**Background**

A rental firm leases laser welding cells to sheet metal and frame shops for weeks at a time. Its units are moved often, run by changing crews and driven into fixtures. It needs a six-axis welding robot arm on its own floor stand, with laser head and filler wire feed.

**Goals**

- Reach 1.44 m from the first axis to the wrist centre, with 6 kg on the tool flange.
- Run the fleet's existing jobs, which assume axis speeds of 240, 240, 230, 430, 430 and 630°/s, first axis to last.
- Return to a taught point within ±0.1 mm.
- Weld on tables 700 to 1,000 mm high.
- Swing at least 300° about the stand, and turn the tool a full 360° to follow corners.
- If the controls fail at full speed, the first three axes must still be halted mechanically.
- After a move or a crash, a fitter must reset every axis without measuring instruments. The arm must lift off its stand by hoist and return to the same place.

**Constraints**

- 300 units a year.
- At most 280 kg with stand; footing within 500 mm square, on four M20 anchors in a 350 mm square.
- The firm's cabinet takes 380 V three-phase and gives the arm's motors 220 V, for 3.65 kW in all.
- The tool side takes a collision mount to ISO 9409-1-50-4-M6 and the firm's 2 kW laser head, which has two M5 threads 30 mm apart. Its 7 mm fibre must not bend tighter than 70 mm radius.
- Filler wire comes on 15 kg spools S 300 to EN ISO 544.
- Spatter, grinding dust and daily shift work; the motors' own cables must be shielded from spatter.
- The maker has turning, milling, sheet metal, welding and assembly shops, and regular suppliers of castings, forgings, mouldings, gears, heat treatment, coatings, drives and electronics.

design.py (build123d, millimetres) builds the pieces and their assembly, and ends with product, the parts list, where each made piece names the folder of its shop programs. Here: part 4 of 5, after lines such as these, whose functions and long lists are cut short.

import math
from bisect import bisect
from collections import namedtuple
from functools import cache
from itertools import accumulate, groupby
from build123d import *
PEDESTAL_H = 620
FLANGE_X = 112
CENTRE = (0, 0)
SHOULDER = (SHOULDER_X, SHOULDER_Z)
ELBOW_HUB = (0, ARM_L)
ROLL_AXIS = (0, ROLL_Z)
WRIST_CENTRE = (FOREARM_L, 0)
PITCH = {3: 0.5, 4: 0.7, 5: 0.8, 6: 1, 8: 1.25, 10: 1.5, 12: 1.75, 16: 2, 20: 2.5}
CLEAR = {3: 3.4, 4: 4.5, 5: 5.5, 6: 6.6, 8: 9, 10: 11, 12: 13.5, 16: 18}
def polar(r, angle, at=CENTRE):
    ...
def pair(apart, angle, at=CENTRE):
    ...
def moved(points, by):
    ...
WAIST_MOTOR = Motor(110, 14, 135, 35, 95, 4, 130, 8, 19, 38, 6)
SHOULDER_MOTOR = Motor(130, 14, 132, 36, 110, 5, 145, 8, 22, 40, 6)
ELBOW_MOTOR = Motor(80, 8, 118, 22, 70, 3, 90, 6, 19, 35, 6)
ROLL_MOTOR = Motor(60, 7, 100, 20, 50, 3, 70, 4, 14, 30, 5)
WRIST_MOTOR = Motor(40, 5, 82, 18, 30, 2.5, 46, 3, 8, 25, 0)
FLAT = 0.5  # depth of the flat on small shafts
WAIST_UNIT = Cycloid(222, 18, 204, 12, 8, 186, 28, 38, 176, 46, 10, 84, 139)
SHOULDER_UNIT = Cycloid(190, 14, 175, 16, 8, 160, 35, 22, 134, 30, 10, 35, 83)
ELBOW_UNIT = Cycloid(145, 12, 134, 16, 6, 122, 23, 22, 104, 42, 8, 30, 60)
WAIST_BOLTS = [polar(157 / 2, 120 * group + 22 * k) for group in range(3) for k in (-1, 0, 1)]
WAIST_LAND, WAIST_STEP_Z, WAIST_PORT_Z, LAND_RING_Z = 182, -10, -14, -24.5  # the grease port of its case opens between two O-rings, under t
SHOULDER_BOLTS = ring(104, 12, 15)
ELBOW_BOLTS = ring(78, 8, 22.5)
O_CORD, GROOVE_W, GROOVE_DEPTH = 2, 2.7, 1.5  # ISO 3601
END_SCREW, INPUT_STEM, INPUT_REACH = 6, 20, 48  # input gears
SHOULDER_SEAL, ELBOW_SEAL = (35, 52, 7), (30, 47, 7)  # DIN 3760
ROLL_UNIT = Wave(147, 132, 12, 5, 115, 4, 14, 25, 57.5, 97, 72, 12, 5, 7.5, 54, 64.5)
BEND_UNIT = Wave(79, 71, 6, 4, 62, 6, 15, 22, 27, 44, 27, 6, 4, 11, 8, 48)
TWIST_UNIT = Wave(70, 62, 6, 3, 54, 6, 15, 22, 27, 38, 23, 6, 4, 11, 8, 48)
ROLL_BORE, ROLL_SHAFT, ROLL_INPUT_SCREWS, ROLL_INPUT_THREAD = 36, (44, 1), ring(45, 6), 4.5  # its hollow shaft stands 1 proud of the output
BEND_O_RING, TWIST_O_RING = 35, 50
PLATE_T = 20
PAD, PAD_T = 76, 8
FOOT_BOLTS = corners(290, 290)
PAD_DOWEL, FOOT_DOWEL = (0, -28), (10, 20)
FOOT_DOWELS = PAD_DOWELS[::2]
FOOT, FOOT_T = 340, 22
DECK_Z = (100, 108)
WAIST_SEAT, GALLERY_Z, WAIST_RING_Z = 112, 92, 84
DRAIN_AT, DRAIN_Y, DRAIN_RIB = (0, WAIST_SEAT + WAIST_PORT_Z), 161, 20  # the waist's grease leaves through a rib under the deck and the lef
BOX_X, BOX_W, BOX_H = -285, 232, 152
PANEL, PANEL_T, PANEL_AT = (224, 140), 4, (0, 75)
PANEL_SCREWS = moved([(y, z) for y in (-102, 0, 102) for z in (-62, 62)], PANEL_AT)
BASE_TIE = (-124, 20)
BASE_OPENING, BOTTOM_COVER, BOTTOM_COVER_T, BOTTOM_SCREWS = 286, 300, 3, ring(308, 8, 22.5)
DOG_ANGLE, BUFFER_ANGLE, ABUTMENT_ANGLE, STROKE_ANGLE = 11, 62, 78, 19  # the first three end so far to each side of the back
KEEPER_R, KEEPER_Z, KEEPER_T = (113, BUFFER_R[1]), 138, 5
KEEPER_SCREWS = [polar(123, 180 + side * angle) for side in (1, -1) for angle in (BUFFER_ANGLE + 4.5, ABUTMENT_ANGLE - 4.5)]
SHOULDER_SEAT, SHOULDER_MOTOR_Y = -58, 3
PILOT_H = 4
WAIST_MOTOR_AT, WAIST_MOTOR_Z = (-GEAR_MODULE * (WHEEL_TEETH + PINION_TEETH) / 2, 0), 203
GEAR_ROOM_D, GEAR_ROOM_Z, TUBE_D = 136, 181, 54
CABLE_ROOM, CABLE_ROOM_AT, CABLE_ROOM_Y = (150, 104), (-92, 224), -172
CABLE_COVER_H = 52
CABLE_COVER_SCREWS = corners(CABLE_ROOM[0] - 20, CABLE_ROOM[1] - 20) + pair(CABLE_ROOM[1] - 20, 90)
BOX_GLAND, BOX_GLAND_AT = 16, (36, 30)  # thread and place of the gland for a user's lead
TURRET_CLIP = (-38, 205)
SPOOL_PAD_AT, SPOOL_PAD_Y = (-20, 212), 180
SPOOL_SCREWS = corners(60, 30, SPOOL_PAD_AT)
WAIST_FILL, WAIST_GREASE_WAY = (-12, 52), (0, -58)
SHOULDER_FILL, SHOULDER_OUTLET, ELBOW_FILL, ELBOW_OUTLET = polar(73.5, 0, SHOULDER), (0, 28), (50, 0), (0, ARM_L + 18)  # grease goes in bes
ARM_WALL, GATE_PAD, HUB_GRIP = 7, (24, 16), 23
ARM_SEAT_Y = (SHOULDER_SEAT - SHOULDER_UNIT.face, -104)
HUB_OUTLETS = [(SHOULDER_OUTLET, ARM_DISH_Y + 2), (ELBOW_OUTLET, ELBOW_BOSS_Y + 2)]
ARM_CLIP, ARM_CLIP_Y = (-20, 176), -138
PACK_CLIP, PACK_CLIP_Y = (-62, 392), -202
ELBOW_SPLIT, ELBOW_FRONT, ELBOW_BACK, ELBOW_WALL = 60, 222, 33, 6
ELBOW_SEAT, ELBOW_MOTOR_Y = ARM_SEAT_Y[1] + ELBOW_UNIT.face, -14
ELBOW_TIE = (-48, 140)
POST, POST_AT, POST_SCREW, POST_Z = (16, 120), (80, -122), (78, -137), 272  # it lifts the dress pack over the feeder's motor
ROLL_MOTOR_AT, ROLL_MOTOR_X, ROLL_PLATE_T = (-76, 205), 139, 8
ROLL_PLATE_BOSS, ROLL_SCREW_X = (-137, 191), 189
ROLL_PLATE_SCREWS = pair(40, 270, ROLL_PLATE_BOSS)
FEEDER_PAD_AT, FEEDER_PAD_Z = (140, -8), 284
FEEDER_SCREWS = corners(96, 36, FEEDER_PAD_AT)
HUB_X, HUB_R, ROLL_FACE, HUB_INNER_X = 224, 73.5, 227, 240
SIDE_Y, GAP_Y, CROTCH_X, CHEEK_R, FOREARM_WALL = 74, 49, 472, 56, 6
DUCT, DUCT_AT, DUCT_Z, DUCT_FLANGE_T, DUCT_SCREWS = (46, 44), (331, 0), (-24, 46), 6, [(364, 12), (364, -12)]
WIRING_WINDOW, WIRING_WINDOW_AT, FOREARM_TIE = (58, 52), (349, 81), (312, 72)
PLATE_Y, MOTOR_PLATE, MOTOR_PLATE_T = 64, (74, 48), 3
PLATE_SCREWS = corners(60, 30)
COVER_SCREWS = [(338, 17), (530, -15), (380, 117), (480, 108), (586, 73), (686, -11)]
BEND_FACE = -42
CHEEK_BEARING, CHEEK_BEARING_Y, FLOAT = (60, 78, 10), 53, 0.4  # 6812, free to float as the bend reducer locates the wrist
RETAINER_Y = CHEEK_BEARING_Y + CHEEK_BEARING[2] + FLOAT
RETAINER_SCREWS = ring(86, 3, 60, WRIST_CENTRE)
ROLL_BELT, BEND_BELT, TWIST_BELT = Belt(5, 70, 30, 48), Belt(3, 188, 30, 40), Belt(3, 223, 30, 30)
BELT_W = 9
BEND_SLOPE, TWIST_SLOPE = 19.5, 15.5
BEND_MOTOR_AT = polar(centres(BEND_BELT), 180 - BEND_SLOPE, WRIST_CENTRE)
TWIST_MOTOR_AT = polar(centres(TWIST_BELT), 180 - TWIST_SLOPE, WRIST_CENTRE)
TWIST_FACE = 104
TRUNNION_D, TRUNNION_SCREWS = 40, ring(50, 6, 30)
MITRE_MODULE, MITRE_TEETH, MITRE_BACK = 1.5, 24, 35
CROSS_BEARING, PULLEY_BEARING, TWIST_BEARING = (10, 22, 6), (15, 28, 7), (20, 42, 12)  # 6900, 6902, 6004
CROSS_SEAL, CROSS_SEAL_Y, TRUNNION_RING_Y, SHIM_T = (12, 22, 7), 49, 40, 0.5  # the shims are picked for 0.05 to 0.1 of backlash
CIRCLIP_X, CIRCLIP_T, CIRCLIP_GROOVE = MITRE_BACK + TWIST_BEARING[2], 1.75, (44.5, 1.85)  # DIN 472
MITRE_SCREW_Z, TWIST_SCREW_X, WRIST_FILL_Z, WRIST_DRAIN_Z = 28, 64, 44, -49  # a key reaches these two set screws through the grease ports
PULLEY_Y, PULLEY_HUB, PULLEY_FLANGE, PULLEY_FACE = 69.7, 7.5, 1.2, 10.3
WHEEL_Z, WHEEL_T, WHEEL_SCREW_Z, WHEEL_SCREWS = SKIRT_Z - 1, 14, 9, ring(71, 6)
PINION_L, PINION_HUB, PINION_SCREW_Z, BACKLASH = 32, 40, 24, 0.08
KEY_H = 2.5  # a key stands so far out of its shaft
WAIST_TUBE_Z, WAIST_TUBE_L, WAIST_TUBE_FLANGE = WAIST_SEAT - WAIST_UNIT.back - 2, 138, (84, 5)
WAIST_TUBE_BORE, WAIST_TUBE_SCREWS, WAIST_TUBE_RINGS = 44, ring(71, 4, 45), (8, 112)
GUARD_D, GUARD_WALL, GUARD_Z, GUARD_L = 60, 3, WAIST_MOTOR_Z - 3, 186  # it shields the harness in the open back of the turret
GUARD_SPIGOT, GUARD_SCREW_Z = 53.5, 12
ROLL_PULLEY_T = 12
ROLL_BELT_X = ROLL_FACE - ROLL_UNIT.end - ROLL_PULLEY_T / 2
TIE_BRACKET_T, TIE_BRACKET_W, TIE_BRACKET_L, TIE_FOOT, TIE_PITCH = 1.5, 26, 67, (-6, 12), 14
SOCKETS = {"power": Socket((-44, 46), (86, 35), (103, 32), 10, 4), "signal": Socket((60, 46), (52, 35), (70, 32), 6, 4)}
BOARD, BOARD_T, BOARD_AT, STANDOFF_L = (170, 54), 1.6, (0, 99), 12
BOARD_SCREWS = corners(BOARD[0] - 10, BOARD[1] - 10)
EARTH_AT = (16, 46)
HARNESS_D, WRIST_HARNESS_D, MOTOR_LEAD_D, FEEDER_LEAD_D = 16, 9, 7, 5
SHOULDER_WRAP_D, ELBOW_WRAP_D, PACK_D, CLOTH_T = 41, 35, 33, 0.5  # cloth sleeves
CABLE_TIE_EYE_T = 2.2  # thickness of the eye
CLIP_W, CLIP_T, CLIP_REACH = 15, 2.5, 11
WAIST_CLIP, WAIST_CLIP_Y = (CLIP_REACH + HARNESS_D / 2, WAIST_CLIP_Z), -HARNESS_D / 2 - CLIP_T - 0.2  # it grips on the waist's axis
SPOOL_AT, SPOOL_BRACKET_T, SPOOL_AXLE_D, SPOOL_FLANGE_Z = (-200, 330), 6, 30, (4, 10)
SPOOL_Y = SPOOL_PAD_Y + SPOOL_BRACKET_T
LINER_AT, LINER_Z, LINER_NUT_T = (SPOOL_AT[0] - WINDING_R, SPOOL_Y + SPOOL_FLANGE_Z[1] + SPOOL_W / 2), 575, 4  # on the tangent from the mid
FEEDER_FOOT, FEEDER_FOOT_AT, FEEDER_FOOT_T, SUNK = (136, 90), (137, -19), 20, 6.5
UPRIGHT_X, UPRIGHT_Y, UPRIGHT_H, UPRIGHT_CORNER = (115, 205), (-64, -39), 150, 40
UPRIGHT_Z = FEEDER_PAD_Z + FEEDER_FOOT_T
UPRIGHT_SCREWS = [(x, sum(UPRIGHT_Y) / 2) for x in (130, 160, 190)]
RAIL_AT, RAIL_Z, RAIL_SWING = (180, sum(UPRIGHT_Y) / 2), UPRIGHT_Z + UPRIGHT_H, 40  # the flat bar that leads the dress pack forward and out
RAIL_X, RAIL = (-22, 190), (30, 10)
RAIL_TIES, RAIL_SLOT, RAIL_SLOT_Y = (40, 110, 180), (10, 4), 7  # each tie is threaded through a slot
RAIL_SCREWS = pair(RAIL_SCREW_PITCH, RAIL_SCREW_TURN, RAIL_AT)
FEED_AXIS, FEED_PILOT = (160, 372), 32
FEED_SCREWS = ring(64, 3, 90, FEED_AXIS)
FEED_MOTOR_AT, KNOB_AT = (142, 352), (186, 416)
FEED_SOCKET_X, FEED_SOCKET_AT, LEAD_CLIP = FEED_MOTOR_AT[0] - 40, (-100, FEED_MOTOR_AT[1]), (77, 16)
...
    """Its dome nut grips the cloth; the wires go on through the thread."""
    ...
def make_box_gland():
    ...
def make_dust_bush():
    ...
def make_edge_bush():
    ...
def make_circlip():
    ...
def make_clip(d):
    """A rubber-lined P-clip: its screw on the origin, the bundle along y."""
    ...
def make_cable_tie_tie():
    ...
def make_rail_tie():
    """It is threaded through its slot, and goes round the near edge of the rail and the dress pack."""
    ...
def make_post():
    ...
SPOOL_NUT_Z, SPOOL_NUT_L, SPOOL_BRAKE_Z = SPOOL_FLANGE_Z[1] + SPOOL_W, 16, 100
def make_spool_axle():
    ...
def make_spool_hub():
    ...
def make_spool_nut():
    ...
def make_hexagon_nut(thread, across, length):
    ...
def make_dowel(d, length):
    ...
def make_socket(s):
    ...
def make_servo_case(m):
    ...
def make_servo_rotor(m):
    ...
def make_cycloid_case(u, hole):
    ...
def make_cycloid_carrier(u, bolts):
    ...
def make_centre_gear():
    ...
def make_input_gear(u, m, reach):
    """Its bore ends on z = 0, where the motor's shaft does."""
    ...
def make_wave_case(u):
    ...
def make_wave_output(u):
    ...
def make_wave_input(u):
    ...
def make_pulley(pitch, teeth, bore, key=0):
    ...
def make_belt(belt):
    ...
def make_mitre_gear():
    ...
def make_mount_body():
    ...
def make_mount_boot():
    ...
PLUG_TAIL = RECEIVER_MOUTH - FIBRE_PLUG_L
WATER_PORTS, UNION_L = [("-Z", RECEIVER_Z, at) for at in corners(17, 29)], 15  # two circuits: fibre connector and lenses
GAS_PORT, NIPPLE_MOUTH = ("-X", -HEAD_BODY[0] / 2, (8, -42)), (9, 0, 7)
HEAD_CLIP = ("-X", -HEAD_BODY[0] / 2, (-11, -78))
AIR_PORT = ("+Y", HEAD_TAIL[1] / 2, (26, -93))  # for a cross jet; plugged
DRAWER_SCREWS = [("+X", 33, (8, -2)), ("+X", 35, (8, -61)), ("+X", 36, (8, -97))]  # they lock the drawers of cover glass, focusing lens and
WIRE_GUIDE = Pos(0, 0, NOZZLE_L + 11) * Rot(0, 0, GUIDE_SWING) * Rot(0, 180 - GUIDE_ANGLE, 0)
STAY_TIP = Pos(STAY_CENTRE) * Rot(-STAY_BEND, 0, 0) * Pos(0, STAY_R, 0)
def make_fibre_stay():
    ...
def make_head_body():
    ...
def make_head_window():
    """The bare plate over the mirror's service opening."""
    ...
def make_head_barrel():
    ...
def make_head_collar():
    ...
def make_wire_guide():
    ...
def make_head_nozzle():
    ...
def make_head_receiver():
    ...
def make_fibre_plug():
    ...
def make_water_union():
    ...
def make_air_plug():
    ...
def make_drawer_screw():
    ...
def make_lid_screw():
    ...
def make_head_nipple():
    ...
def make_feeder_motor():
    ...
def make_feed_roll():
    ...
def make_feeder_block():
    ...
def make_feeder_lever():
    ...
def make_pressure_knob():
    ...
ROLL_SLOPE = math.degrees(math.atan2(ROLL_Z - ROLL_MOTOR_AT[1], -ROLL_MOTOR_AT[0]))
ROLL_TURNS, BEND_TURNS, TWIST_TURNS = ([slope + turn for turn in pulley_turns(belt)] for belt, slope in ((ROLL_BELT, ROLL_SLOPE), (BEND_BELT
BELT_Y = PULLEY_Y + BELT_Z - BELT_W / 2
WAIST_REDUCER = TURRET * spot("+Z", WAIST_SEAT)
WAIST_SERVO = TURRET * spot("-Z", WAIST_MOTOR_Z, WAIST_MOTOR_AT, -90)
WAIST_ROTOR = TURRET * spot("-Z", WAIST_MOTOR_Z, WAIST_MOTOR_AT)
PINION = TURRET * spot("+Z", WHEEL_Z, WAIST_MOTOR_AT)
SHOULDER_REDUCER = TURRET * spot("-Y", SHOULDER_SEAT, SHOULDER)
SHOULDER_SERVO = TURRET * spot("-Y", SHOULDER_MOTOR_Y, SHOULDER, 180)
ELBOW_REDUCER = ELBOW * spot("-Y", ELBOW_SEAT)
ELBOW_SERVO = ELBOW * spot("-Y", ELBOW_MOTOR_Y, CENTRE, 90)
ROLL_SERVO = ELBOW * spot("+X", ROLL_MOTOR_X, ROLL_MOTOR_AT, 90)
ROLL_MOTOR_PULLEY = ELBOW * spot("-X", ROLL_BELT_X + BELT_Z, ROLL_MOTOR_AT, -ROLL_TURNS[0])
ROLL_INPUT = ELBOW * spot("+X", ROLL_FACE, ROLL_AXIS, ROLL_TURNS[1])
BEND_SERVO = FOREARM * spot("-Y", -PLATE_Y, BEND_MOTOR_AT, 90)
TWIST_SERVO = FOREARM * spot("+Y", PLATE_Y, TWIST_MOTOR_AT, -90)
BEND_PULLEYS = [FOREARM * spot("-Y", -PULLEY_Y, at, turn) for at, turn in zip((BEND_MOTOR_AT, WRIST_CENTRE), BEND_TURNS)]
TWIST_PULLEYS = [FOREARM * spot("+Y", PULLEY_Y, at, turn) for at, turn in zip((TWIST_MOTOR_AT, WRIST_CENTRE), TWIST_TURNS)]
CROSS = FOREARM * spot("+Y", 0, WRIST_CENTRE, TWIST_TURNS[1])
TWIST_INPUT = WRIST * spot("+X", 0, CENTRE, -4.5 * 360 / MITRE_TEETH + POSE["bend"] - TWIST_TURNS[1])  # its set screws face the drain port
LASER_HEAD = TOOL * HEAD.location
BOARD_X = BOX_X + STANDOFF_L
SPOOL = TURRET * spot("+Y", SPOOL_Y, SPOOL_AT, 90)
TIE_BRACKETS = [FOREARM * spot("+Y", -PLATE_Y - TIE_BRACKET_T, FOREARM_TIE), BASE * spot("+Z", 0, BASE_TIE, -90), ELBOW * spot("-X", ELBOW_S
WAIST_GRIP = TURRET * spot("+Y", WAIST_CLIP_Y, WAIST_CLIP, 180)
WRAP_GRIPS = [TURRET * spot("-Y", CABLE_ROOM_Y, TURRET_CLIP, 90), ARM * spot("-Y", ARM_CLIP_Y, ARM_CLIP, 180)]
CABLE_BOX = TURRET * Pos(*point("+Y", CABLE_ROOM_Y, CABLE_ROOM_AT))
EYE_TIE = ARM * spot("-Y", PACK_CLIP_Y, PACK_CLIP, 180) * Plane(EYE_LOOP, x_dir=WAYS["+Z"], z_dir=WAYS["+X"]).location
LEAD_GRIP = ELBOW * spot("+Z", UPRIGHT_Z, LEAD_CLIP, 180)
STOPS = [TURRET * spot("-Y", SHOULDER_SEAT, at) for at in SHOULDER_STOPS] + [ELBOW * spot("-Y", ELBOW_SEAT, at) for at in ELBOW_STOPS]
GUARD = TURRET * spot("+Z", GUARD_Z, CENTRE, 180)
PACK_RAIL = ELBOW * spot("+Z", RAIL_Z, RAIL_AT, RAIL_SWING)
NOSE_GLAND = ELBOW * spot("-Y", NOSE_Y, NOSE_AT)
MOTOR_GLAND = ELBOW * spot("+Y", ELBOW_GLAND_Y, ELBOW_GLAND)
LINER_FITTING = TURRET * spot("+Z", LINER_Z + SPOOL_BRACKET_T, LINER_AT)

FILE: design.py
WATER_UNIONS = [LASER_HEAD * spot(*port) for port in WATER_PORTS]
GAS_NIPPLE = LASER_HEAD * spot(*GAS_PORT, 90)
HEAD_GRIP = LASER_HEAD * spot(*HEAD_CLIP)
HEAD_FORK = LASER_HEAD * Rot(0, 0, FIBRE_SWING) * spot("+Y", 0, polar(FIBRE_R, -FORK_TURN, (-FIBRE_R, PLUG_TAIL)), 180 + FORK_TURN)
PACK_GRIP = LASER_HEAD * STAY_TIP * spot("+Y", STAY[1] / 2, PACK_CLAMP_AT, 180 + PACK_CLAMP_TURN)

FRAMES = {"base": BASE, "turret": TURRET, "arm": ARM, "elbow": ELBOW, "forearm": FOREARM, "wrist": WRIST, "tool": TOOL,
          "waist wheel": TURRET, "shoulder rotor": SHOULDER_SERVO, "elbow rotor": ELBOW_SERVO, "roll input": ROLL_INPUT, "head": LASER_HEAD, "stay": LASER_HEAD * STAY_TIP}

# Socket cap screws, class 12.9, set with thread locker as the set screws are: the body that carries them, size, the side of their heads, the level of their seats, their places
Screws = namedtuple("Screws", "body d length up level points washer", defaults=(None,))
WASHERS = {"Earth lock washer": (4.3, 8, 0.5), "Large washer M4": (4.3, 12, 1), "Washer M8": (8.4, 16, 1.6), "Washer M10": (10.5, 20, 2), "Washer M16": (17, 30, 3)}  # 300 HV
CAPTIVE = "captive"  # the small washers come on their screws, which are class 10.9
SCREWS = {
    "foot": Screws("base", 16, 50, "+Z", FOOT_T, FOOT_BOLTS, "Washer M16"),
    "waist case": Screws("base", 8, 45, "-Z", WAIST_RING_Z, case_holes(WAIST_UNIT)),
    "keeper": Screws("base", 6, 16, "+Z", KEEPER_Z + KEEPER_T, KEEPER_SCREWS),
    "base tie": Screws("base", 4, 6, "+Z", TIE_BRACKET_T, pair(TIE_PITCH, 0, BASE_TIE)),
    "bottom cover": Screws("base", 4, 10, "-Z", -BOTTOM_COVER_T, BOTTOM_SCREWS),
    "connector plate": Screws("base", 4, 10, "-X", BOX_X - PANEL_T, PANEL_SCREWS),
    "sockets": Screws("base", 4, 8, "-X", BOX_X - PANEL_T - 4, SOCKET_HOLES),
    "earth": Screws("base", 4, 6, "+X", BOX_X, [EARTH_AT], "Earth lock washer"),
    "standoffs": Screws("base", 3, 8, "-X", BOX_X - PANEL_T, moved(BOARD_SCREWS, BOARD_AT)),
    "board": Screws("base", 3, 8, "+X", BOARD_X + BOARD_T, moved(BOARD_SCREWS, BOARD_AT)),
    "waist wheel": Screws("waist wheel", 5, 16, "+Z", WHEEL_Z + WHEEL_SCREW_Z, WHEEL_SCREWS),
    "waist carrier": Screws("turret", 10, 90, "-Z", WAIST_TUBE_Z, WAIST_BOLTS),
    "waist tube": Screws("turret", 4, 12, "-Z", WAIST_TUBE_Z - WAIST_TUBE_FLANGE[1], WAIST_TUBE_SCREWS),
    "waist motor": Screws("turret", 8, 25, "+Z", WAIST_MOTOR_Z + WAIST_MOTOR.flange, motor_holes(WAIST_MOTOR, WAIST_MOTOR_AT)),
    "shoulder case": Screws("turret", 8, 30, "-Y", SHOULDER_SEAT - SHOULDER_UNIT.flange, case_holes(SHOULDER_UNIT, SHOULDER)),
    "shoulder motor": Screws("turret", 8, 25, "+Y", SHOULDER_MOTOR_Y + SHOULDER_MOTOR.flange, motor_holes(SHOULDER_MOTOR, SHOULDER)),
    "turret clip": Screws("turret", 6, 12, "-Y", CABLE_ROOM_Y - 2, [TURRET_CLIP]),
    "waist clip": Screws("turret", 6, 12, "+Y", WAIST_CLIP_Y + 2, [WAIST_CLIP]),
    "cable cover": Screws("turret", 5, 60, "-Y", CABLE_ROOM_Y + CABLE_COVER_SEAT, moved(CABLE_COVER_SCREWS, CABLE_ROOM_AT), CAPTIVE),
    "spool bracket": Screws("turret", 8, 16, "+Y", SPOOL_Y, SPOOL_SCREWS),
    "spool axle": Screws("turret", 12, 25, "-Y", SPOOL_PAD_Y, [SPOOL_AT]),
    "shoulder input": Screws("shoulder rotor", END_SCREW, 60, "+Z", SHOULDER_MOTOR.shaft_l + INPUT_REACH, [CENTRE]),
    "shoulder hub": Screws("arm", 10, 40, "-Y", ARM_SEAT_Y[0] - HUB_GRIP, SHOULDER_BOLTS, "Washer M10"),
    "elbow hub": Screws("arm", 8, 40, "-Y", ARM_SEAT_Y[1] - HUB_GRIP, moved(ELBOW_BOLTS, ELBOW_HUB), "Washer M8"),
    "arm tie": Screws("arm", 6, 12, "-Y", PACK_CLIP_Y - CABLE_TIE_EYE_T, [PACK_CLIP]),
    "arm clip": Screws("arm", 6, 12, "-Y", ARM_CLIP_Y - 2, [ARM_CLIP]),
    "elbow input": Screws("elbow rotor", END_SCREW, 60, "+Z", ELBOW_MOTOR.shaft_l + INPUT_REACH, [CENTRE]),
    "elbow case": Screws("elbow", 6, 25, "-Y", ELBOW_SEAT - ELBOW_UNIT.flange, case_holes(ELBOW_UNIT)),
    "elbow motor": Screws("elbow", 6, 20, "+Y", ELBOW_MOTOR_Y + ELBOW_MOTOR.flange, motor_holes(ELBOW_MOTOR)),
    "roll case": Screws("elbow", 5, 20, "+X", ROLL_FACE - ROLL_UNIT.flange, case_holes(ROLL_UNIT, ROLL_AXIS)),
    "roll motor": Screws("elbow", 4, 14, "-X", ROLL_MOTOR_X - ROLL_MOTOR.flange, motor_holes(ROLL_MOTOR, ROLL_MOTOR_AT)),
    "roll plate": Screws("elbow", 6, 50, "+X", ROLL_SCREW_X, ROLL_PLATE_SCREWS, CAPTIVE),
    "elbow tie": Screws("elbow", 4, 8, "-X", ELBOW_SPLIT - TIE_BRACKET_T, pair(TIE_PITCH, 0, ELBOW_TIE)),
    "elbow cover": Screws("elbow", 4, 20, "-X", ELBOW_COVER_SEAT, ELBOW_COVER_SCREWS),
    "spare earth": Screws("elbow", 4, 8, "+Z", POST_Z, [POST_SCREW]),
    "feeder foot": Screws("elbow", 6, 25, "+Z", UPRIGHT_Z - SUNK, FEEDER_SCREWS),
    "lead clip": Screws("elbow", 6, 12, "+Z", UPRIGHT_Z + 2, [LEAD_CLIP]),
    "upright": Screws("elbow", 6, 25, "-Z", FEEDER_PAD_Z + SUNK, UPRIGHT_SCREWS),
    "feeder": Screws("elbow", 6, 45, "+Y", UPRIGHT_Y[1] + 10, FEED_SCREWS),
    "rail": Screws("elbow", 6, 16, "+Z", RAIL_Z + RAIL[1] - SUNK, RAIL_SCREWS),
    "roll pulley": Screws("roll input", 4, 16, "-Z", -ROLL_UNIT.end - ROLL_PULLEY_T, ROLL_INPUT_SCREWS),
    "roll hub": Screws("forearm", 5, 20, "+X", HUB_INNER_X, output_holes(ROLL_UNIT), CAPTIVE),
    "duct": Screws("forearm", 4, 12, "-Z", DUCT_Z[1] - DUCT_FLANGE_T, DUCT_SCREWS),
    "forearm tie": Screws("forearm", 4, 8, "-Y", -PLATE_Y - TIE_BRACKET_T, pair(TIE_PITCH, 90, FOREARM_TIE)),
    "bend case": Screws("forearm", 4, 14, "-Y", BEND_FACE - BEND_UNIT.seat, case_holes(BEND_UNIT, WRIST_CENTRE)),
    "bend motor": Screws("forearm", 3, 8, "+Y", WRIST_MOTOR.flange - PLATE_Y, motor_holes(WRIST_MOTOR, BEND_MOTOR_AT)),
    "bend plate": Screws("forearm", 4, 10, "-Y", -PLATE_Y - MOTOR_PLATE_T, moved(PLATE_SCREWS, BEND_MOTOR_AT), CAPTIVE),
    "twist motor": Screws("forearm", 3, 8, "-Y", PLATE_Y - WRIST_MOTOR.flange, motor_holes(WRIST_MOTOR, TWIST_MOTOR_AT)),
    "twist plate": Screws("forearm", 4, 10, "+Y", PLATE_Y + MOTOR_PLATE_T, moved(PLATE_SCREWS, TWIST_MOTOR_AT), CAPTIVE),
    "cheek bearing": Screws("forearm", 4, 8, "+Y", RETAINER_Y, RETAINER_SCREWS, "Large washer M4"),
    "right cover": Screws("forearm", 4, 16, "-Y", -SIDE_Y - 8, COVER_SCREWS),
    "left cover": Screws("forearm", 4, 16, "+Y", SIDE_Y + 8, COVER_SCREWS),
    "bend hub": Screws("wrist", 4, 20, "+Y", BEND_FACE + 9, output_holes(BEND_UNIT), CAPTIVE),
    "trunnion": Screws("wrist", 4, 25, "+Y", TRUNNION_END, TRUNNION_SCREWS),
    "twist case": Screws("wrist", 3, 14, "+X", TWIST_FACE - TWIST_UNIT.flange, case_holes(TWIST_UNIT)),
    "flange": Screws("tool", 4, 12, "+X", FLANGE_X - PILOT_H, output_holes(TWIST_UNIT)),
    "adapter": Screws("tool", 4, 16, "+X", MOUNT_X - 5, FLANGE_SCREWS),
    "mount": Screws("tool", 6, 20, "+X", MOUNT_X + 10, MOUNT_SCREWS),
    "link": Screws("tool", 8, 35, "+X", LINK_X + LINK_W, [CENTRE]),
    "pivot": Screws("tool", 6, 30, "-Y", -LINK_T / 2, [PIVOT]),
    "angle": Screws("tool", 4, 30, "-Y", -LINK_T / 2, PIVOT_HOLES[::4]),
    "head clip": Screws("head", 6, 12, HEAD_CLIP[0], HEAD_CLIP[1] - 2, HEAD_CLIP[2:]),
    "head": Screws("tool", 5, 25, "+Y", LINK_T / 2 + ANGLE_PLATE_T + STAY[1], HEAD_SCREWS),
    "pack clamp": Screws("stay", 6, 12, "+Y", STAY[1] / 2 + 2, [PACK_CLAMP_AT])}


def fasteners():
    """Each screw and washer: its name, its use and its place."""
    for use, s in SCREWS.items():
        for at in s.points:
            place = FRAMES[s.body] * spot(s.up, s.level, at)
            if s.washer == CAPTIVE:
                yield f"Sems screw M{s.d}x{s.length}", use, place * Pos(0, 0, SEMS_WASHER[s.d][1])
                continue
            if s.washer:
                yield s.washer, use, place
            yield f"Screw M{s.d}x{s.length}", use, place * Pos(0, 0, WASHERS[s.washer][2] if s.washer else 0)


FASTENERS = {name: [entry[1:] for entry in own] for name, own in groupby(sorted(fasteners(), key=lambda entry: entry[0]), lambda entry: entry[0])}


def seats_of(name):
    return [place for use, place in FASTENERS[name]]


def fastening(use, washers=False):
    return [f"{name}-{k}" for name, own in FASTENERS.items() if (name in WASHERS) == washers for k, entry in enumerate(own, 1) if entry[0] == use]


def copies(name, count):
    return [f"{name}-{k}" for k in range(1, count + 1)]


def where(frame, *p):
    return [round(v, 3) for v in (frame * Pos(*p or (0, 0, 0))).position]


def heading(frame, way="+Z"):
    return [round(v, 6) for v in ((frame * Pos(*WAYS.get(way, way))).position - frame.position).normalized()]


def pilot_o_ring(unit):
    return unit.body - 2 * GROOVE_DEPTH


def face_groove(unit):
    return Pos(0, 0, unit.face - GROOVE_DEPTH + O_CORD / 2)


def on_flat(d, z, length):
    """The place of a set screw that bears on the flat of a shaft."""
    return spot("+X", d / 2 - FLAT + length, (0, z))


if __name__ == "__main__":
    foot_pad, wrist_motor_plate, tie_bracket, standoff = make_foot_pad(), make_wrist_motor_plate(), make_tie_bracket(), make_hexagon_nut(3, 5.5, STANDOFF_L)
    stop_pin, stop_sleeve, grease_plug, tube_o_ring = make_stop_pin(), make_stop_sleeve(), make_grease_plug(), make_o_ring(TUBE_D - 2 * GROOVE_DEPTH)
    rail_tie, water_union, drawer_screw, lid_screw = make_rail_tie(), make_water_union(), make_drawer_screw(), make_lid_screw()
    harness_clip, wrap_clip, waist_buffer, dowel, foot_dowel = make_clip(HARNESS_D), make_clip(SHOULDER_WRAP_D), make_waist_buffer(), make_dowel(4, 20), make_dowel(*FOOT_DOWEL)
    assembly = Compound(children=[
        Pos(0, 0, 0) * make_floor_plate(),  # Floor plate-1
        Pos(0, 0, PLATE_T) * make_column(),  # Column-1
        Pos(0, 0, PLATE_T + COLUMN_L) * make_top_plate(),  # Top plate-1
        *[Pos(*at, PEDESTAL_H - PAD_T) * Rot(0, 0, 90 * k) * foot_pad for k, at in enumerate(FOOT_BOLTS)],  # Foot pad
        *[BASE * Pos(*at, -PAD_T) * foot_dowel for at in FOOT_DOWELS],  # Foot dowel
        BASE * Pos(0, 0, -BOTTOM_COVER_T) * make_bottom_cover(),  # Bottom cover-1
        BASE * make_base(),  # Base-1
        BASE * spot("+X", BOX_X - PANEL_T) * make_connector_plate(),  # Connector plate-1
        BASE * spot("-X", BOX_X - PANEL_T, SOCKETS["power"].at) * make_socket(SOCKETS["power"]),  # Base socket-1
        BASE * spot("-X", BOX_X - PANEL_T, SOCKETS["signal"].at) * make_socket(SOCKETS["signal"]),  # Signal socket-1
        *[BASE * spot("+X", BOX_X, at) * standoff for at in moved(BOARD_SCREWS, BOARD_AT)],  # Standoff
        BASE * spot("+X", BOARD_X, BOARD_AT) * make_battery_board(),  # Battery board-1
        *[place * tie_bracket for place in TIE_BRACKETS],  # Tie bracket
        BASE * spot("+Z", DECK_Z[1], CENTRE, 180) * make_stop_dog(),  # Stop dog-1
        *[BASE * spot("+Z", DECK_Z[1], CENTRE, 180 + side * (DOG_ANGLE + BUFFER_ANGLE) / 2) * waist_buffer for side in (1, -1)],  # Waist buffer
        BASE * spot("+Z", KEEPER_Z) * make_stop_keeper(),  # Stop keeper-1
        BASE * spot("+Z", WAIST_SEAT) * make_cycloid_case(WAIST_UNIT, WAIST_UNIT.screw),  # Waist reducer case-1
        WAIST_REDUCER * make_cycloid_carrier(WAIST_UNIT, WAIST_BOLTS),  # Waist reducer carrier-1
        WAIST_REDUCER * make_centre_gear(),  # Waist centre gear-1
        WAIST_REDUCER * Pos(0, 0, -5) * make_o_ring(pilot_o_ring(WAIST_UNIT)),  # Waist pilot O-ring-1
        WAIST_REDUCER * Pos(0, 0, LAND_RING_Z) * make_o_ring(WAIST_LAND - 2 * GROOVE_DEPTH),  # Waist land O-ring-1
        WAIST_REDUCER * face_groove(WAIST_UNIT) * make_o_ring(WAIST_UNIT.o_ring),  # Waist face O-ring-1

        TURRET * make_turret(),  # Turret-1
        TURRET * spot("+Z", WHEEL_Z) * make_waist_wheel(),  # Waist wheel-1
        PINION * make_waist_pinion(),  # Waist pinion-1
        WAIST_SERVO * make_servo_case(WAIST_MOTOR),  # Waist motor-1
        WAIST_SERVO * Pos(0, 0, WAIST_MOTOR.pilot_h + GROOVE_DEPTH / 2) * make_o_ring(WAIST_MOTOR.pilot - 5),  # Waist motor O-ring-1
        WAIST_ROTOR * make_servo_rotor(WAIST_MOTOR),  # Waist rotor-1
        TURRET * spot("+Z", WAIST_TUBE_Z) * make_waist_guide_tube(),  # Waist guide tube-1
        *[TURRET * spot("+Z", WAIST_TUBE_Z + z) * tube_o_ring for z in WAIST_TUBE_RINGS],  # Tube O-ring
        TURRET * spot("-Z", WAIST_TUBE_Z - WAIST_TUBE_FLANGE[1]) * make_edge_bush(),  # Edge bush-1
        GUARD * make_harness_guard(),  # Harness guard-1
        GUARD * Pos(0, 0, GUARD_L) * make_dust_bush(),  # Dust bush-1
        *[place * harness_clip for place in (WAIST_GRIP, HEAD_GRIP)],  # Harness clip
        CABLE_BOX * make_cable_cover(),  # Cable cover-1
        CABLE_BOX * spot("-Y", -CABLE_COVER_H, BOX_GLAND_AT) * make_box_gland(),  # Box gland-1
        SHOULDER_REDUCER * make_cycloid_case(SHOULDER_UNIT, CLEAR[SHOULDER_UNIT.screw]),  # Shoulder reducer case-1
        ARM * spot("-Y", SHOULDER_SEAT) * make_cycloid_carrier(SHOULDER_UNIT, SHOULDER_BOLTS),  # Shoulder reducer carrier-1
        SHOULDER_SERVO * Pos(0, 0, SHOULDER_MOTOR.shaft_l) * make_input_gear(SHOULDER_UNIT, SHOULDER_MOTOR, INPUT_REACH),  # Shoulder input gear-1
        SHOULDER_REDUCER * Pos(0, 0, -5) * make_o_ring(pilot_o_ring(SHOULDER_UNIT)),  # Shoulder pilot O-ring-1
        SHOULDER_REDUCER * face_groove(SHOULDER_UNIT) * make_o_ring(SHOULDER_UNIT.o_ring),  # Shoulder face O-ring-1
        SHOULDER_REDUCER * Pos(0, 0, -SHOULDER_UNIT.back - 12) * make_shaft_seal(*SHOULDER_SEAL),  # Shoulder seal-1
        SHOULDER_SERVO * make_servo_case(SHOULDER_MOTOR),  # Shoulder motor-1
        SHOULDER_SERVO * make_servo_rotor(SHOULDER_MOTOR),  # Shoulder rotor-1
        ARM * make_lower_arm(),  # Lower arm-1
        *[place * wrap_clip for place in WRAP_GRIPS],  # Conduit clip
        EYE_TIE * make_cable_tie_tie(),  # Eye tie-1
        ELBOW * make_elbow_housing(),  # Elbow housing-1
        ELBOW * make_elbow_cover(),  # Elbow cover-1
        ELBOW * spot("+Z", POST_Z, POST_AT) * make_post(),  # Post-1
        ELBOW_REDUCER * make_cycloid_case(ELBOW_UNIT, CLEAR[ELBOW_UNIT.screw]),  # Elbow reducer case-1
        ARM * spot("-Y", ELBOW_SEAT, ELBOW_HUB) * make_cycloid_carrier(ELBOW_UNIT, ELBOW_BOLTS),  # Elbow reducer carrier-1
        ELBOW_SERVO * Pos(0, 0, ELBOW_MOTOR.shaft_l) * make_input_gear(ELBOW_UNIT, ELBOW_MOTOR, INPUT_REACH),  # Elbow input gear-1
        ELBOW_REDUCER * Pos(0, 0, -5) * make_o_ring(pilot_o_ring(ELBOW_UNIT)),  # Elbow pilot O-ring-1
        ELBOW_REDUCER * face_groove(ELBOW_UNIT) * make_o_ring(ELBOW_UNIT.o_ring),  # Elbow face O-ring-1
        ELBOW_REDUCER * Pos(0, 0, -ELBOW_UNIT.back - 12) * make_shaft_seal(*ELBOW_SEAL),  # Elbow seal-1
        ELBOW_SERVO * make_servo_case(ELBOW_MOTOR),  # Elbow motor-1
        ELBOW_SERVO * make_servo_rotor(ELBOW_MOTOR),  # Elbow rotor-1
        NOSE_GLAND * make_wrap_fitting(),  # Conduit fitting-1
        MOTOR_GLAND * make_gland(20, MOTOR_LEAD_D, 24),  # Motor gland-1
        ELBOW * spot("+X", ROLL_FACE, ROLL_AXIS) * make_wave_case(ROLL_UNIT),  # Roll reducer case-1
        FOREARM * spot("+X", ROLL_FACE) * make_wave_output(ROLL_UNIT),  # Roll flexspline-1
        ROLL_INPUT * make_wave_input(ROLL_UNIT),  # Roll wave generator-1
        ROLL_INPUT * Pos(0, 0, -ROLL_UNIT.end) * make_roll_pulley(),  # Roll pulley-1
        ELBOW * make_roll_motor_plate(),  # Roll motor plate-1
        ROLL_SERVO * make_servo_case(ROLL_MOTOR),  # Roll motor-1
        ROLL_SERVO * Rot(0, 0, ROLL_TURNS[0] - 90) * make_servo_rotor(ROLL_MOTOR),  # Roll rotor-1
        ROLL_MOTOR_PULLEY * make_pulley(ROLL_BELT.pitch, ROLL_BELT.small, ROLL_MOTOR.shaft, ROLL_MOTOR.key),  # Roll motor pulley-1
        ELBOW * spot("+X", ROLL_BELT_X - BELT_W / 2, ROLL_MOTOR_AT, ROLL_SLOPE) * make_belt(ROLL_BELT),  # Roll belt-1
        FOREARM * spot("+X", 0) * make_roll_guide_tube(),  # Roll guide tube-1
        FOREARM * make_harness_duct(),  # Harness duct-1
        FOREARM * make_forearm(),  # Forearm-1
        FOREARM * make_right_cover(),  # Right cover-1
        FOREARM * make_left_cover(),  # Left cover-1
        *[place * Rot(0, 0, 90) * wrist_motor_plate for place in (BEND_SERVO, TWIST_SERVO)],  # Wrist motor plate
        *[place * make_servo_case(WRIST_MOTOR) for place in (BEND_SERVO, TWIST_SERVO)],  # Wrist motor
        *[pulleys[0] * Pos(0, 0, PLATE_Y - PULLEY_Y) * make_servo_rotor(WRIST_MOTOR) for pulleys in (BEND_PULLEYS, TWIST_PULLEYS)],  # Wrist rotor
        *[place * make_pulley(TWIST_BELT.pitch, TWIST_BELT.small, WRIST_MOTOR.shaft) for place in (BEND_PULLEYS[0], *TWIST_PULLEYS)],  # Wrist pulley
        BEND_PULLEYS[1] * make_pulley(BEND_BELT.pitch, BEND_BELT.large, BEND_UNIT.shaft),  # Bend pulley-1
        FOREARM * spot("-Y", -BELT_Y, BEND_MOTOR_AT, -BEND_SLOPE) * make_belt(BEND_BELT),  # Bend belt-1
        FOREARM * spot("+Y", BELT_Y, TWIST_MOTOR_AT, TWIST_SLOPE) * make_belt(TWIST_BELT),  # Twist belt-1
        FOREARM * spot("+Y", BEND_FACE, WRIST_CENTRE) * make_wave_case(BEND_UNIT),  # Bend reducer case-1
        WRIST * spot("+Y", BEND_FACE) * make_wave_output(BEND_UNIT),  # Bend flexspline-1
        FOREARM * spot("+Y", BEND_FACE, WRIST_CENTRE, -BEND_TURNS[1]) * make_wave_input(BEND_UNIT),  # Bend wave generator-1
        WRIST * make_wrist_housing(),  # Wrist housing-1
        WRIST * spot("+Y", 0) * make_trunnion(),  # Trunnion-1
        WRIST * spot("+Y", TRUNNION_RING_Y) * make_o_ring(TRUNNION_D - 2 * GROOVE_DEPTH),  # Trunnion O-ring-1
        WRIST * spot("+Y", BEND_FACE - GROOVE_DEPTH + O_CORD / 2) * make_o_ring(BEND_O_RING),  # Bend O-ring-1
        WRIST * spot("+X", TWIST_RING_X + GROOVE_DEPTH / 2) * make_o_ring(TWIST_O_RING),  # Twist O-ring-1
        WRIST * spot("-Y", CROSS_SEAL_Y + CROSS_SEAL[2]) * make_shaft_seal(*CROSS_SEAL),  # Cross seal-1
        WRIST * spot("+X", CIRCLIP_X) * make_circlip(),  # Circlip-1
        CROSS * Pos(0, 0, MITRE_BACK - SHIM_T) * make_washer(CROSS_BEARING[0], 14, SHIM_T),  # Cross shim-1
        TWIST_INPUT * Pos(0, 0, MITRE_BACK - SHIM_T) * make_washer(CROSS_BEARING[0], 25, SHIM_T),  # Twist shim-1
        WRIST * spot("+Y", CHEEK_BEARING_Y) * make_inner_ring(*CHEEK_BEARING),  # Cheek bearing inner ring-1
        WRIST * spot("+Y", CHEEK_BEARING_Y) * make_outer_ring(*CHEEK_BEARING),  # Cheek bearing outer ring-1
        CROSS * make_cross_shaft(),  # Cross shaft-1
        CROSS * Pos(0, 0, MITRE_BACK) * make_inner_ring(*CROSS_BEARING),  # Cross bearing inner ring-1
        CROSS * Pos(0, 0, MITRE_BACK) * make_outer_ring(*CROSS_BEARING),  # Cross bearing outer ring-1
        CROSS * Pos(0, 0, PULLEY_BEARING_Y) * make_inner_ring(*PULLEY_BEARING),  # Pulley bearing inner ring-1
        CROSS * Pos(0, 0, PULLEY_BEARING_Y) * make_outer_ring(*PULLEY_BEARING),  # Pulley bearing outer ring-1
        *[place * make_mitre_gear() for place in (CROSS, TWIST_INPUT)],  # Mitre gear
        TWIST_INPUT * make_twist_shaft(),  # Twist shaft-1
        TWIST_INPUT * Pos(0, 0, MITRE_BACK) * make_inner_ring(*TWIST_BEARING),  # Twist bearing inner ring-1
        TWIST_INPUT * Pos(0, 0, MITRE_BACK) * make_outer_ring(*TWIST_BEARING),  # Twist bearing outer ring-1
        WRIST * spot("+X", TWIST_FACE) * make_wave_case(TWIST_UNIT),  # Twist reducer case-1
        TOOL * spot("+X", TWIST_FACE) * make_wave_output(TWIST_UNIT),  # Twist flexspline-1
        TWIST_INPUT * Pos(0, 0, TWIST_FACE) * make_wave_input(TWIST_UNIT),  # Twist wave generator-1
        TOOL * spot("+X", 0) * make_tool_flange(),  # Tool flange-1
        TOOL * spot("+X", 0) * make_tool_adapter(),  # Tool adapter-1
        TOOL * spot("+X", MOUNT_X - 10, MOUNT_DOWEL) * make_dowel(6, 16),  # Mount dowel-1
        TOOL * spot("+X", MOUNT_X) * make_mount_body(),  # Collision mount-1
        TOOL * spot("+X", MOUNT_X) * make_mount_boot(),  # Collision mount cap-1
        TOOL * make_tool_link(),  # Tool link-1
        TOOL * spot("+X", LINK_X - 8, LINK_DOWEL) * dowel,  # Dowel-1
        TOOL * spot("+X", FLANGE_X - 10, FLANGE_DOWEL) * dowel,  # Dowel-2
        TOOL * spot("+X", TWIST_FACE - 4, OUTPUT_DOWEL) * make_dowel(3, 8),  # Output dowel-1
        TOOL * make_angle_plate(),  # Angle plate-1
        LASER_HEAD * make_head_body(),  # Laser head-1
        LASER_HEAD * make_head_barrel(),  # Head barrel-1
        LASER_HEAD * make_head_collar(),  # Head collar-1
        LASER_HEAD * make_head_nozzle(),  # Head nozzle-1
        LASER_HEAD * WIRE_GUIDE * make_wire_guide(),  # Filler guide-1
        LASER_HEAD * make_head_receiver(),  # Fibre receiver-1
        LASER_HEAD * make_fibre_plug(),  # Fibre plug-1
        LASER_HEAD * make_fibre_stay(),  # Fibre stay-1
        PACK_GRIP * make_clip(PACK_D),  # Pack clamp-1
        LASER_HEAD * make_head_window(),  # Head service plate-1
        GAS_NIPPLE * make_head_nipple(),  # Head nipple-1
        *[place * water_union for place in WATER_UNIONS],  # Water union
        LASER_HEAD * spot(*AIR_PORT) * make_air_plug(),  # Air port plug-1
        *[LASER_HEAD * spot(*place) * drawer_screw for place in DRAWER_SCREWS],  # Drawer screw
        *[LASER_HEAD * spot("+Y", HEAD_BODY[1] / 2 + HEAD_LID_T, at) * lid_screw for at in LID_SCREWS],  # Head lid screw
        ELBOW * make_feeder_foot(),  # Feeder foot-1
        ELBOW * make_feeder_upright(),  # Feeder upright-1
        PACK_RAIL * make_pack_rail(),  # Pack rail-1
        *[PACK_RAIL * Pos(x, 0, 0) * rail_tie for x in RAIL_TIES],  # Rail tie
        LEAD_GRIP * make_clip(FEEDER_LEAD_D),  # Lead clip-1
        ELBOW * make_feeder_motor(),  # Feeder motor-1
        ELBOW * spot("+Y", 0, FEED_AXIS) * make_feed_roll(),  # Feed roll-1
        ELBOW * make_feeder_block(),  # Feeder block-1
        ELBOW * make_feeder_lever(),  # Feeder pressure arm-1
        ELBOW * spot("+Y", DRIVE_BLOCK_Y + 12, KNOB_AT) * make_pressure_knob(),  # Pressure knob-1
        TURRET * make_spool_bracket(),  # Spool bracket-1
        SPOOL * make_spool_axle(),  # Spool axle-1
        SPOOL * make_spool_hub(),  # Spool hub-1
        SPOOL * Pos(0, 0, SPOOL_NUT_Z) * make_spool_nut(),  # Spool nut-1
        LINER_FITTING * make_gland(12, 8, 15),  # Liner fitting-1
        LINER_FITTING * Pos(0, 0, -SPOOL_BRACKET_T - LINER_NUT_T) * make_hexagon_nut(12, 17, LINER_NUT_T),  # Liner nut-1
        *[place * stop_pin for place in STOPS],  # Stop pin
        *[place * stop_sleeve for place in STOPS],  # Stop sleeve
        TURRET * spot("+Z", WAIST_MOTOR_Z - 4, WAIST_FILL) * grease_plug,  # Grease plug-1
        TURRET * spot("+Y", SHOULDER_MOTOR_Y, SHOULDER_FILL) * grease_plug,  # Grease plug-2
        ARM * spot("-Y", *HUB_OUTLETS[0][::-1]) * grease_plug,  # Grease plug-3
        ELBOW * spot("+Y", ELBOW_MOTOR_Y, ELBOW_FILL) * grease_plug,  # Grease plug-4
        ARM * spot("-Y", *HUB_OUTLETS[1][::-1]) * grease_plug,  # Grease plug-5
        BASE * spot("+Y", DRAIN_Y, DRAIN_AT) * grease_plug,  # Grease plug-6
        WRIST * spot("+Z", WRIST_FILL_Z, (MITRE_SCREW_Z, 0)) * grease_plug,  # Grease plug-7
        WRIST * spot("-Z", WRIST_DRAIN_Z, (TWIST_SCREW_X, 0)) * grease_plug,  # Grease plug-8
        PINION * spot("+X", WAIST_MOTOR.shaft / 2 + KEY_H + 8, (0, PINION_SCREW_Z)) * make_set_screw(5, 8),  # Set screw M5x8-1
        TWIST_INPUT * on_flat(TWIST_UNIT.shaft, TWIST_SCREW_X, 8) * make_set_screw(4, 8),  # Set screw M4x8-1
        ROLL_MOTOR_PULLEY * spot("+X", ROLL_MOTOR.shaft / 2 + KEY_H + 6, (0, PULLEY_HUB / 2)) * make_set_screw(4, 6),  # Set screw M4x6-1
        BEND_PULLEYS[0] * on_flat(WRIST_MOTOR.shaft, PULLEY_HUB / 2, 6) * make_set_screw(4, 6),  # Set screw M4x6-2
        BEND_PULLEYS[1] * on_flat(BEND_UNIT.shaft, PULLEY_HUB / 2, 6) * make_set_screw(4, 6),  # Set screw M4x6-3
        TWIST_PULLEYS[0] * on_flat(WRIST_MOTOR.shaft, PULLEY_HUB / 2, 6) * make_set_screw(4, 6),  # Set screw M4x6-4
        TWIST_PULLEYS[1] * on_flat(WRIST_MOTOR.shaft, PULLEY_HUB / 2, 6) * make_set_screw(4, 6),  # Set screw M4x6-5
        CROSS * on_flat(CROSS_BEARING[0], MITRE_SCREW_Z, 6) * make_set_screw(4, 6),  # Set screw M4x6-6
        TWIST_INPUT * on_flat(CROSS_BEARING[0], MITRE_SCREW_Z, 6) * make_set_screw(4, 6),  # Set screw M4x6-7
        GUARD * spot("+X", GUARD_SPIGOT / 2 + 6, (0, GUARD_SCREW_Z)) * make_set_screw(4, 6),  # Set screw M4x6-8
        *[place * make_screw(3, 8) for place in seats_of("Screw M3x8")],  # Screw M3x8
        *[place * make_screw(3, 14) for place in seats_of("Screw M3x14")],  # Screw M3x14
        *[place * make_screw(4, 6) for place in seats_of("Screw M4x6")],  # Screw M4x6
        *[place * make_screw(4, 8) for place in seats_of("Screw M4x8")],  # Screw M4x8
        *[place * make_screw(4, 10) for place in seats_of("Screw M4x10")],  # Screw M4x10
        *[place * make_screw(4, 12) for place in seats_of("Screw M4x12")],  # Screw M4x12
        *[place * make_screw(4, 14) for place in seats_of("Screw M4x14")],  # Screw M4x14
        *[place * make_screw(4, 16) for place in seats_of("Screw M4x16")],  # Screw M4x16
        *[place * make_screw(4, 20) for place in seats_of("Screw M4x20")],  # Screw M4x20
        *[place * make_screw(4, 25) for place in seats_of("Screw M4x25")],  # Screw M4x25
        *[place * make_screw(4, 30) for place in seats_of("Screw M4x30")],  # Screw M4x30
        *[place * make_screw(5, 16) for place in seats_of("Screw M5x16")],  # Screw M5x16
        *[place * make_screw(5, 20) for place in seats_of("Screw M5x20")],  # Screw M5x20
        *[place * make_screw(5, 25) for place in seats_of("Screw M5x25")],  # Screw M5x25
        *[place * make_screw(6, 12) for place in seats_of("Screw M6x12")],  # Screw M6x12
        *[place * make_screw(6, 16) for place in seats_of("Screw M6x16")],  # Screw M6x16
        *[place * make_screw(6, 20) for place in seats_of("Screw M6x20")],  # Screw M6x20
        *[place * make_screw(6, 25) for place in seats_of("Screw M6x25")],  # Screw M6x25
        *[place * make_screw(6, 30) for place in seats_of("Screw M6x30")],  # Screw M6x30
        *[place * make_screw(6, 45) for place in seats_of("Screw M6x45")],  # Screw M6x45
        *[place * make_screw(6, 60) for place in seats_of("Screw M6x60")],  # Screw M6x60
        *[place * make_screw(8, 16) for place in seats_of("Screw M8x16")],  # Screw M8x16
        *[place * make_screw(8, 25) for place in seats_of("Screw M8x25")],  # Screw M8x25
        *[place * make_screw(8, 30) for place in seats_of("Screw M8x30")],  # Screw M8x30
        *[place * make_screw(8, 35) for place in seats_of("Screw M8x35")],  # Screw M8x35
        *[place * make_screw(8, 40) for place in seats_of("Screw M8x40")],  # Screw M8x40
        *[place * make_screw(8, 45) for place in seats_of("Screw M8x45")],  # Screw M8x45
        *[place * make_screw(10, 40) for place in seats_of("Screw M10x40")],  # Screw M10x40
        *[place * make_screw(10, 90) for place in seats_of("Screw M10x90")],  # Screw M10x90
        *[place * make_screw(12, 25) for place in seats_of("Screw M12x25")],  # Screw M12x25
        *[place * make_screw(16, 50) for place in seats_of("Screw M16x50")],  # Screw M16x50
        *[place * make_sems_screw(4, 10) for place in seats_of("Sems screw M4x10")],  # Sems screw M4x10
        *[place * make_sems_screw(4, 20) for place in seats_of("Sems screw M4x20")],  # Sems screw M4x20
        *[place * make_sems_screw(5, 20) for place in seats_of("Sems screw M5x20")],  # Sems screw M5x20
        *[place * make_sems_screw(5, 60) for place in seats_of("Sems screw M5x60")],  # Sems screw M5x60
        *[place * make_sems_screw(6, 50) for place in seats_of("Sems screw M6x50")],  # Sems screw M6x50
        *[place * make_washer(*WASHERS["Earth lock washer"]) for place in seats_of("Earth lock washer")],  # Earth lock washer
        *[place * make_washer(*WASHERS["Large washer M4"]) for place in seats_of("Large washer M4")],  # Large washer M4
        *[place * make_washer(*WASHERS["Washer M8"]) for place in seats_of("Washer M8")],  # Washer M8
        *[place * make_washer(*WASHERS["Washer M10"]) for place in seats_of("Washer M10")],  # Washer M10
        *[place * make_washer(*WASHERS["Washer M16"]) for place in seats_of("Washer M16")],  # Washer M16
    ])

    BLUE, BLACK, BRIGHT = "#1e90d8 paint", "black paint", "aluminium"

    def made(material, finish, *names):
        return {name: {"folder": name.lower().replace(" ", "_"), "material": material, "finish": finish} for name in names}

    def bought(title, finish, grams, *threads, material="steel", **more):
        return {"bought": title, "finish": finish, "material": material, "grams": grams, **({"threads": list(threads)} if threads else {}), **more}

    def thread(d, start, end, pitch=0, male=False):
        return {"male": male, "d": d, "pitch": pitch or PITCH[d], "from": [round(v, 3) for v in start], "to": [round(v, 3) for v in end]}

    def tapped_holes(d, top, floor, points=(CENTRE,)):
        return [thread(d, (*at, top), (*at, floor)) for at in points]

    def stud(d, length, pitch=0):
        return thread(d, (0, 0, 0), (0, 0, -length), pitch, male=True)

    def fine(d, start, end, male=False):
        return thread(d, (0, 0, start), (0, 0, end), 1, male)

    def ports(d, depth, *places):
        return [thread(d, point(*place), where(spot(*place), 0, 0, -depth)) for place in places]

    def servo(name, m, rating, grams, rotor_grams):
        title = f"AC servo motor 220 V, {m.square} frame, {rating}, with shaft seal, 24 V brake and 17-bit absolute encoder"
        end = tapped_holes(END_SCREW, m.shaft_l, m.shaft_l - 16) if m.key else ()
        return {f"{name} motor": bought(title, BLACK, grams), f"{name} rotor": bought(title, "steel", rotor_grams, *end)}

    def cycloid(name, u, bolts, rating, grams):
        title = f"two-stage cycloidal reducer with main bearings and input gear, {rating}"
        return {f"{name} reducer case": bought(title, BLUE, grams[0]), f"{name} reducer carrier": bought(title, "steel", grams[1], *tapped_holes(u.out_screw, u.face, u.face - 18, bolts)),
                f"{name} input gear": bought(title, "steel", grams[2]), **o_rings(name, u)}

    def stretched(root, grams):
        return bought(f"O-ring {round(0.98 * root)} x {O_CORD}, nbr 70, stretched onto a groove of {root:g}", "black rubber", grams, material="rubber")

    def o_rings(name, u):
        return {f"{name} pilot O-ring": stretched(pilot_o_ring(u), 2), f"{name} face O-ring": {"bought": f"ORING {u.o_ring}x{O_CORD}"}}

    def strain_wave(name, u, rating, grams, *input_threads):
        title = f"strain wave reducer unit with crossed roller bearing, sealed, {rating}"
        return {f"{name} reducer case": bought(title, "steel", grams[0]), f"{name} flexspline": bought(title, "steel", grams[1], *tapped_holes(u.out_screw, 0, -u.out_thread, output_holes(u))),
                f"{name} wave generator": bought(title, "steel", grams[2], *input_threads)}

    def pulley(pitch, teeth, bore, grams, key=0):
        z = PULLEY_HUB / 2
        return bought(f"timing pulley HTD {pitch}M, {teeth} teeth, {BELT_W} mm belt, bore {bore}", BRIGHT, grams, thread(4, (bore / 2 + 6 + key / 2, 0, z), (bore / 2, 0, z)), material="aluminium")

    def belt(b, grams):
        return bought(f"timing belt round-tooth {b.pitch} mm, {BELT_W} wide, endless, {b.pitch * b.teeth} long, {b.teeth} teeth", "black rubber", grams, material="rubber", flexible=True)

    def clip(d, grams):
        return bought(f"cushioned steel loop clamp for a bundle of {d}, {CLIP_W} wide, for an M6 screw", "black rubber", grams)

    def seal(sizes, grams=17):
        return bought("rotary shaft seal {} x {} x {}, type A, nbr".format(*sizes), "black rubber", grams, material="rubber")

    def bearing(name, title, **more):
        return {f"{name} bearing {which} ring": {"bought": title, **more} for which in ("inner", "outer")}

    waist_reducer = "hollow two-stage cycloidal reducer with main bearings and centre gear, sealed, grease port in its case, size 50, 32.54:1, 490 N m"
    laser_head = "wobble laser welding head 2 kW, water-cooled"
    fibre_connector = "fibre connector of the welding head: receiver M16 x 1 with locking ring, and the plug of the laser's fibre"
    collision_mount = "collision mount with 24 V break switch, ISO 9409-1-50-4-M6"
    spool_hub = "wire spool hub for 15 kg spools, with drive pin and adjustable friction brake"
    feed_motor, wire_drive = "wire feed gear motor 24 V 50 W, 160 rpm, 2.5 N m, with drive roll", "wire drive block for 0.8 to 1.6 wire, with pressure arm"
    pieces = {
        **made("mild steel S235", BLACK, "Floor plate", "Column", "Top plate", "Foot pad"),
        **made("mild steel S235", "grey paint", "Spool bracket"),
        **made("cast iron", BLUE, "Base"),
        **made("ductile iron", BLUE, "Turret"),
        **made("aluminium A356", BLUE, "Lower arm", "Elbow housing", "Elbow cover", "Forearm", "Right cover", "Left cover", "Harness duct", "Wrist housing"),
        **made("aluminium A356", BLACK, "Cable cover"),
        **made("mild steel S235", "zinc steel", "Connector plate", "Bottom cover", "Wrist motor plate", "Stop keeper", "Harness guard"),
        **made("TPU", "#c8902c plastic", "Waist buffer"),  # 55 Shore D
        **made("TPU", "#1e90d8 plastic", "Stop sleeve"),
        **made("alloy steel 42CrMo4", "blackened steel", "Stop dog"),
        **made("alloy steel 42CrMo4", BLUE, "Stop pin"),
        **made("steel DC01", "zinc steel", "Tie bracket"),
        **made("alloy steel 42CrMo4", "steel", "Waist wheel", "Waist pinion"),
        **made("steel C45", "blackened steel", "Tool flange", "Trunnion", "Cross shaft", "Twist shaft"),
        **made("aluminium 6061-T6", BRIGHT, "Waist guide tube", "Roll guide tube", "Roll pulley", "Roll motor plate", "Tool adapter", "Tool link", "Angle plate", "Feeder foot", "Feeder upright", "Pack rail", "Fibre stay"),
        **made("FR4", "green plastic", "Battery board"),
        **servo("Waist", WAIST_MOTOR, "1 kW, 4 N m, to 4000 rpm", 5400, 1600),
        **servo("Shoulder", SHOULDER_MOTOR, "1.3 kW, 5 N m, to 5000 rpm", 6600, 2100),
        **servo("Elbow", ELBOW_MOTOR, "750 W, 2.4 N m, to 5000 rpm", 2800, 800),
        **servo("Roll", ROLL_MOTOR, "400 W, 1.27 N m, to 6000 rpm", 1350, 400),
        **servo("Wrist", WRIST_MOTOR, "100 W, 0.32 N m, to 6000 rpm", 570, 130),
        "Waist reducer case": bought(waist_reducer, "steel", 2900, *tapped_holes(WAIST_UNIT.screw, 0, WAIST_UNIT.flange, case_holes(WAIST_UNIT))),
        "Waist reducer carrier": bought(waist_reducer, "steel", 11200, *tapped_holes(4, -WAIST_UNIT.back - 2, 8 - WAIST_UNIT.back, WAIST_TUBE_SCREWS)),
        "Waist centre gear": bought(waist_reducer, "steel", 1000, *tapped_holes(5, WHEEL_Z + PILOT_H - WAIST_SEAT, WHEEL_Z + PILOT_H - WAIST_SEAT - 13, WHEEL_SCREWS)),

        **o_rings("Waist", WAIST_UNIT), "Waist land O-ring": stretched(WAIST_LAND - 2 * GROOVE_DEPTH, 2),
        **cycloid("Shoulder", SHOULDER_UNIT, SHOULDER_BOLTS, "size 60, 121:1, 600 N m", (3500, 5500, 300)),
        **cycloid("Elbow", ELBOW_UNIT, ELBOW_BOLTS, "size 25, 105:1, 245 N m", (1800, 2700, 200)),
        **strain_wave("Roll", ROLL_UNIT, f"hollow, size 32, 50:1, 76 N m, bore {ROLL_BORE}", (1900, 700, 550), *tapped_holes(4, -ROLL_UNIT.end, ROLL_INPUT_THREAD - ROLL_UNIT.end, ROLL_INPUT_SCREWS)),
        **strain_wave("Bend", BEND_UNIT, "size 17, 50:1, 21 N m", (400, 200, 80)),
        **strain_wave("Twist", TWIST_UNIT, "size 14, 50:1, 7 N m", (310, 150, 60)),
        "Roll motor pulley": pulley(ROLL_BELT.pitch, ROLL_BELT.small, ROLL_MOTOR.shaft, 65, ROLL_MOTOR.key),
        "Wrist pulley": pulley(TWIST_BELT.pitch, TWIST_BELT.small, WRIST_MOTOR.shaft, 24),
        "Bend pulley": pulley(BEND_BELT.pitch, BEND_BELT.large, BEND_UNIT.shaft, 40),
        "Roll belt": belt(ROLL_BELT, 13), "Bend belt": belt(BEND_BELT, 12), "Twist belt": belt(TWIST_BELT, 14),
        "Mitre gear": bought(f"mitre gear, module {MITRE_MODULE}, {MITRE_TEETH} teeth, hardened and ground, bore {CROSS_BEARING[0]}", "steel", 70, thread(4, (11, 0, MITRE_SCREW_Z), (5, 0, MITRE_SCREW_Z))),
        **bearing("Cheek", "thin section bearing 60 x 78 x 10, radial, 11.4 kN, sealed 2RS", finish="steel", material="steel", grams=53),
        **bearing("Cross", "BEARING 6900"),
        **bearing("Pulley", "BEARING 6902"),
        **bearing("Twist", "BEARING 6004"),
        "Shoulder seal": seal(SHOULDER_SEAL), "Elbow seal": seal(ELBOW_SEAL), "Cross seal": seal(CROSS_SEAL, 4),
        "Waist motor O-ring": {"bought": f"ORING {WAIST_MOTOR.pilot - 5}x{O_CORD}"},
        "Tube O-ring": stretched(TUBE_D - 2 * GROOVE_DEPTH, 0.6), "Trunnion O-ring": stretched(TRUNNION_D - 2 * GROOVE_DEPTH, 0.5),
        "Bend O-ring": {"bought": f"ORING {BEND_O_RING}x{O_CORD}"}, "Twist O-ring": {"bought": f"ORING {TWIST_O_RING}x{O_CORD}"},
        "Circlip": bought("bore circlip DIN 472 42 x 1.75, groove 44.5 x 1.85", "blackened steel", 5.4, material="spring steel", flexible=True),
        "Cross shim": bought(f"steel shim ring 10 x 14 x {SHIM_T}", "steel", 0.3), "Twist shim": bought(f"steel shim ring 10 x 25 x {SHIM_T}", "steel", 1.6),
        "Grease plug": bought("screw plug DIN908 M10x1, steel, hexagon socket 5", "zinc steel", 7.3, stud(10, 8, 1)),
        "Base socket": bought("heavy-duty connector 16B, bulkhead housing, 40 crimp contacts and earth, 16 A 500 V", "grey paint", 220, material="aluminium"),
        "Signal socket": bought("heavy-duty connector 6B, bulkhead housing, 24 crimp contacts, 10 A 250 V", "grey paint", 130, material="aluminium"),
        "Standoff": bought(f"brass board pillar, {STANDOFF_L} long, tapped M3 through", "brass", 2, *tapped_holes(3, 0, STANDOFF_L), material="brass"),
        "Harness clip": clip(HARNESS_D, 16), "Conduit clip": clip(SHOULDER_WRAP_D, 28), "Lead clip": clip(FEEDER_LEAD_D, 9), "Pack clamp": clip(PACK_D, 24),
        "Eye tie": bought(f"nylon cable tie, 7.6 wide and 370 long, with a screw eye M6, closed round a bundle of {PACK_D}", "natural white nylon", 5.14, material="pa66"),
        "Rail tie": bought("nylon cable tie, 4.8 wide and 200 long, closed round rail and bundle", "natural white nylon", 1.4, material="pa66", flexible=True),
        "Box gland": bought(f"brass cable gland M{BOX_GLAND} x 1.5 with blanking pin, nickel-plated", "nickel-plated", 26, stud(BOX_GLAND, 5, 1.5), material="brass"),
        "Post": bought(f"aluminium spacer post {POST[0]} x {POST[1]}, with a stud and a thread M6", BRIGHT, 65, stud(6, 9), *tapped_holes(6, POST[1], POST[1] - 14), material="aluminium"),
        "Dust bush": bought(f"nbr push-in bush for a {GUARD_D - 2 * GUARD_WALL} bore, with a slit dust lip", "black rubber", 11, material="rubber"),
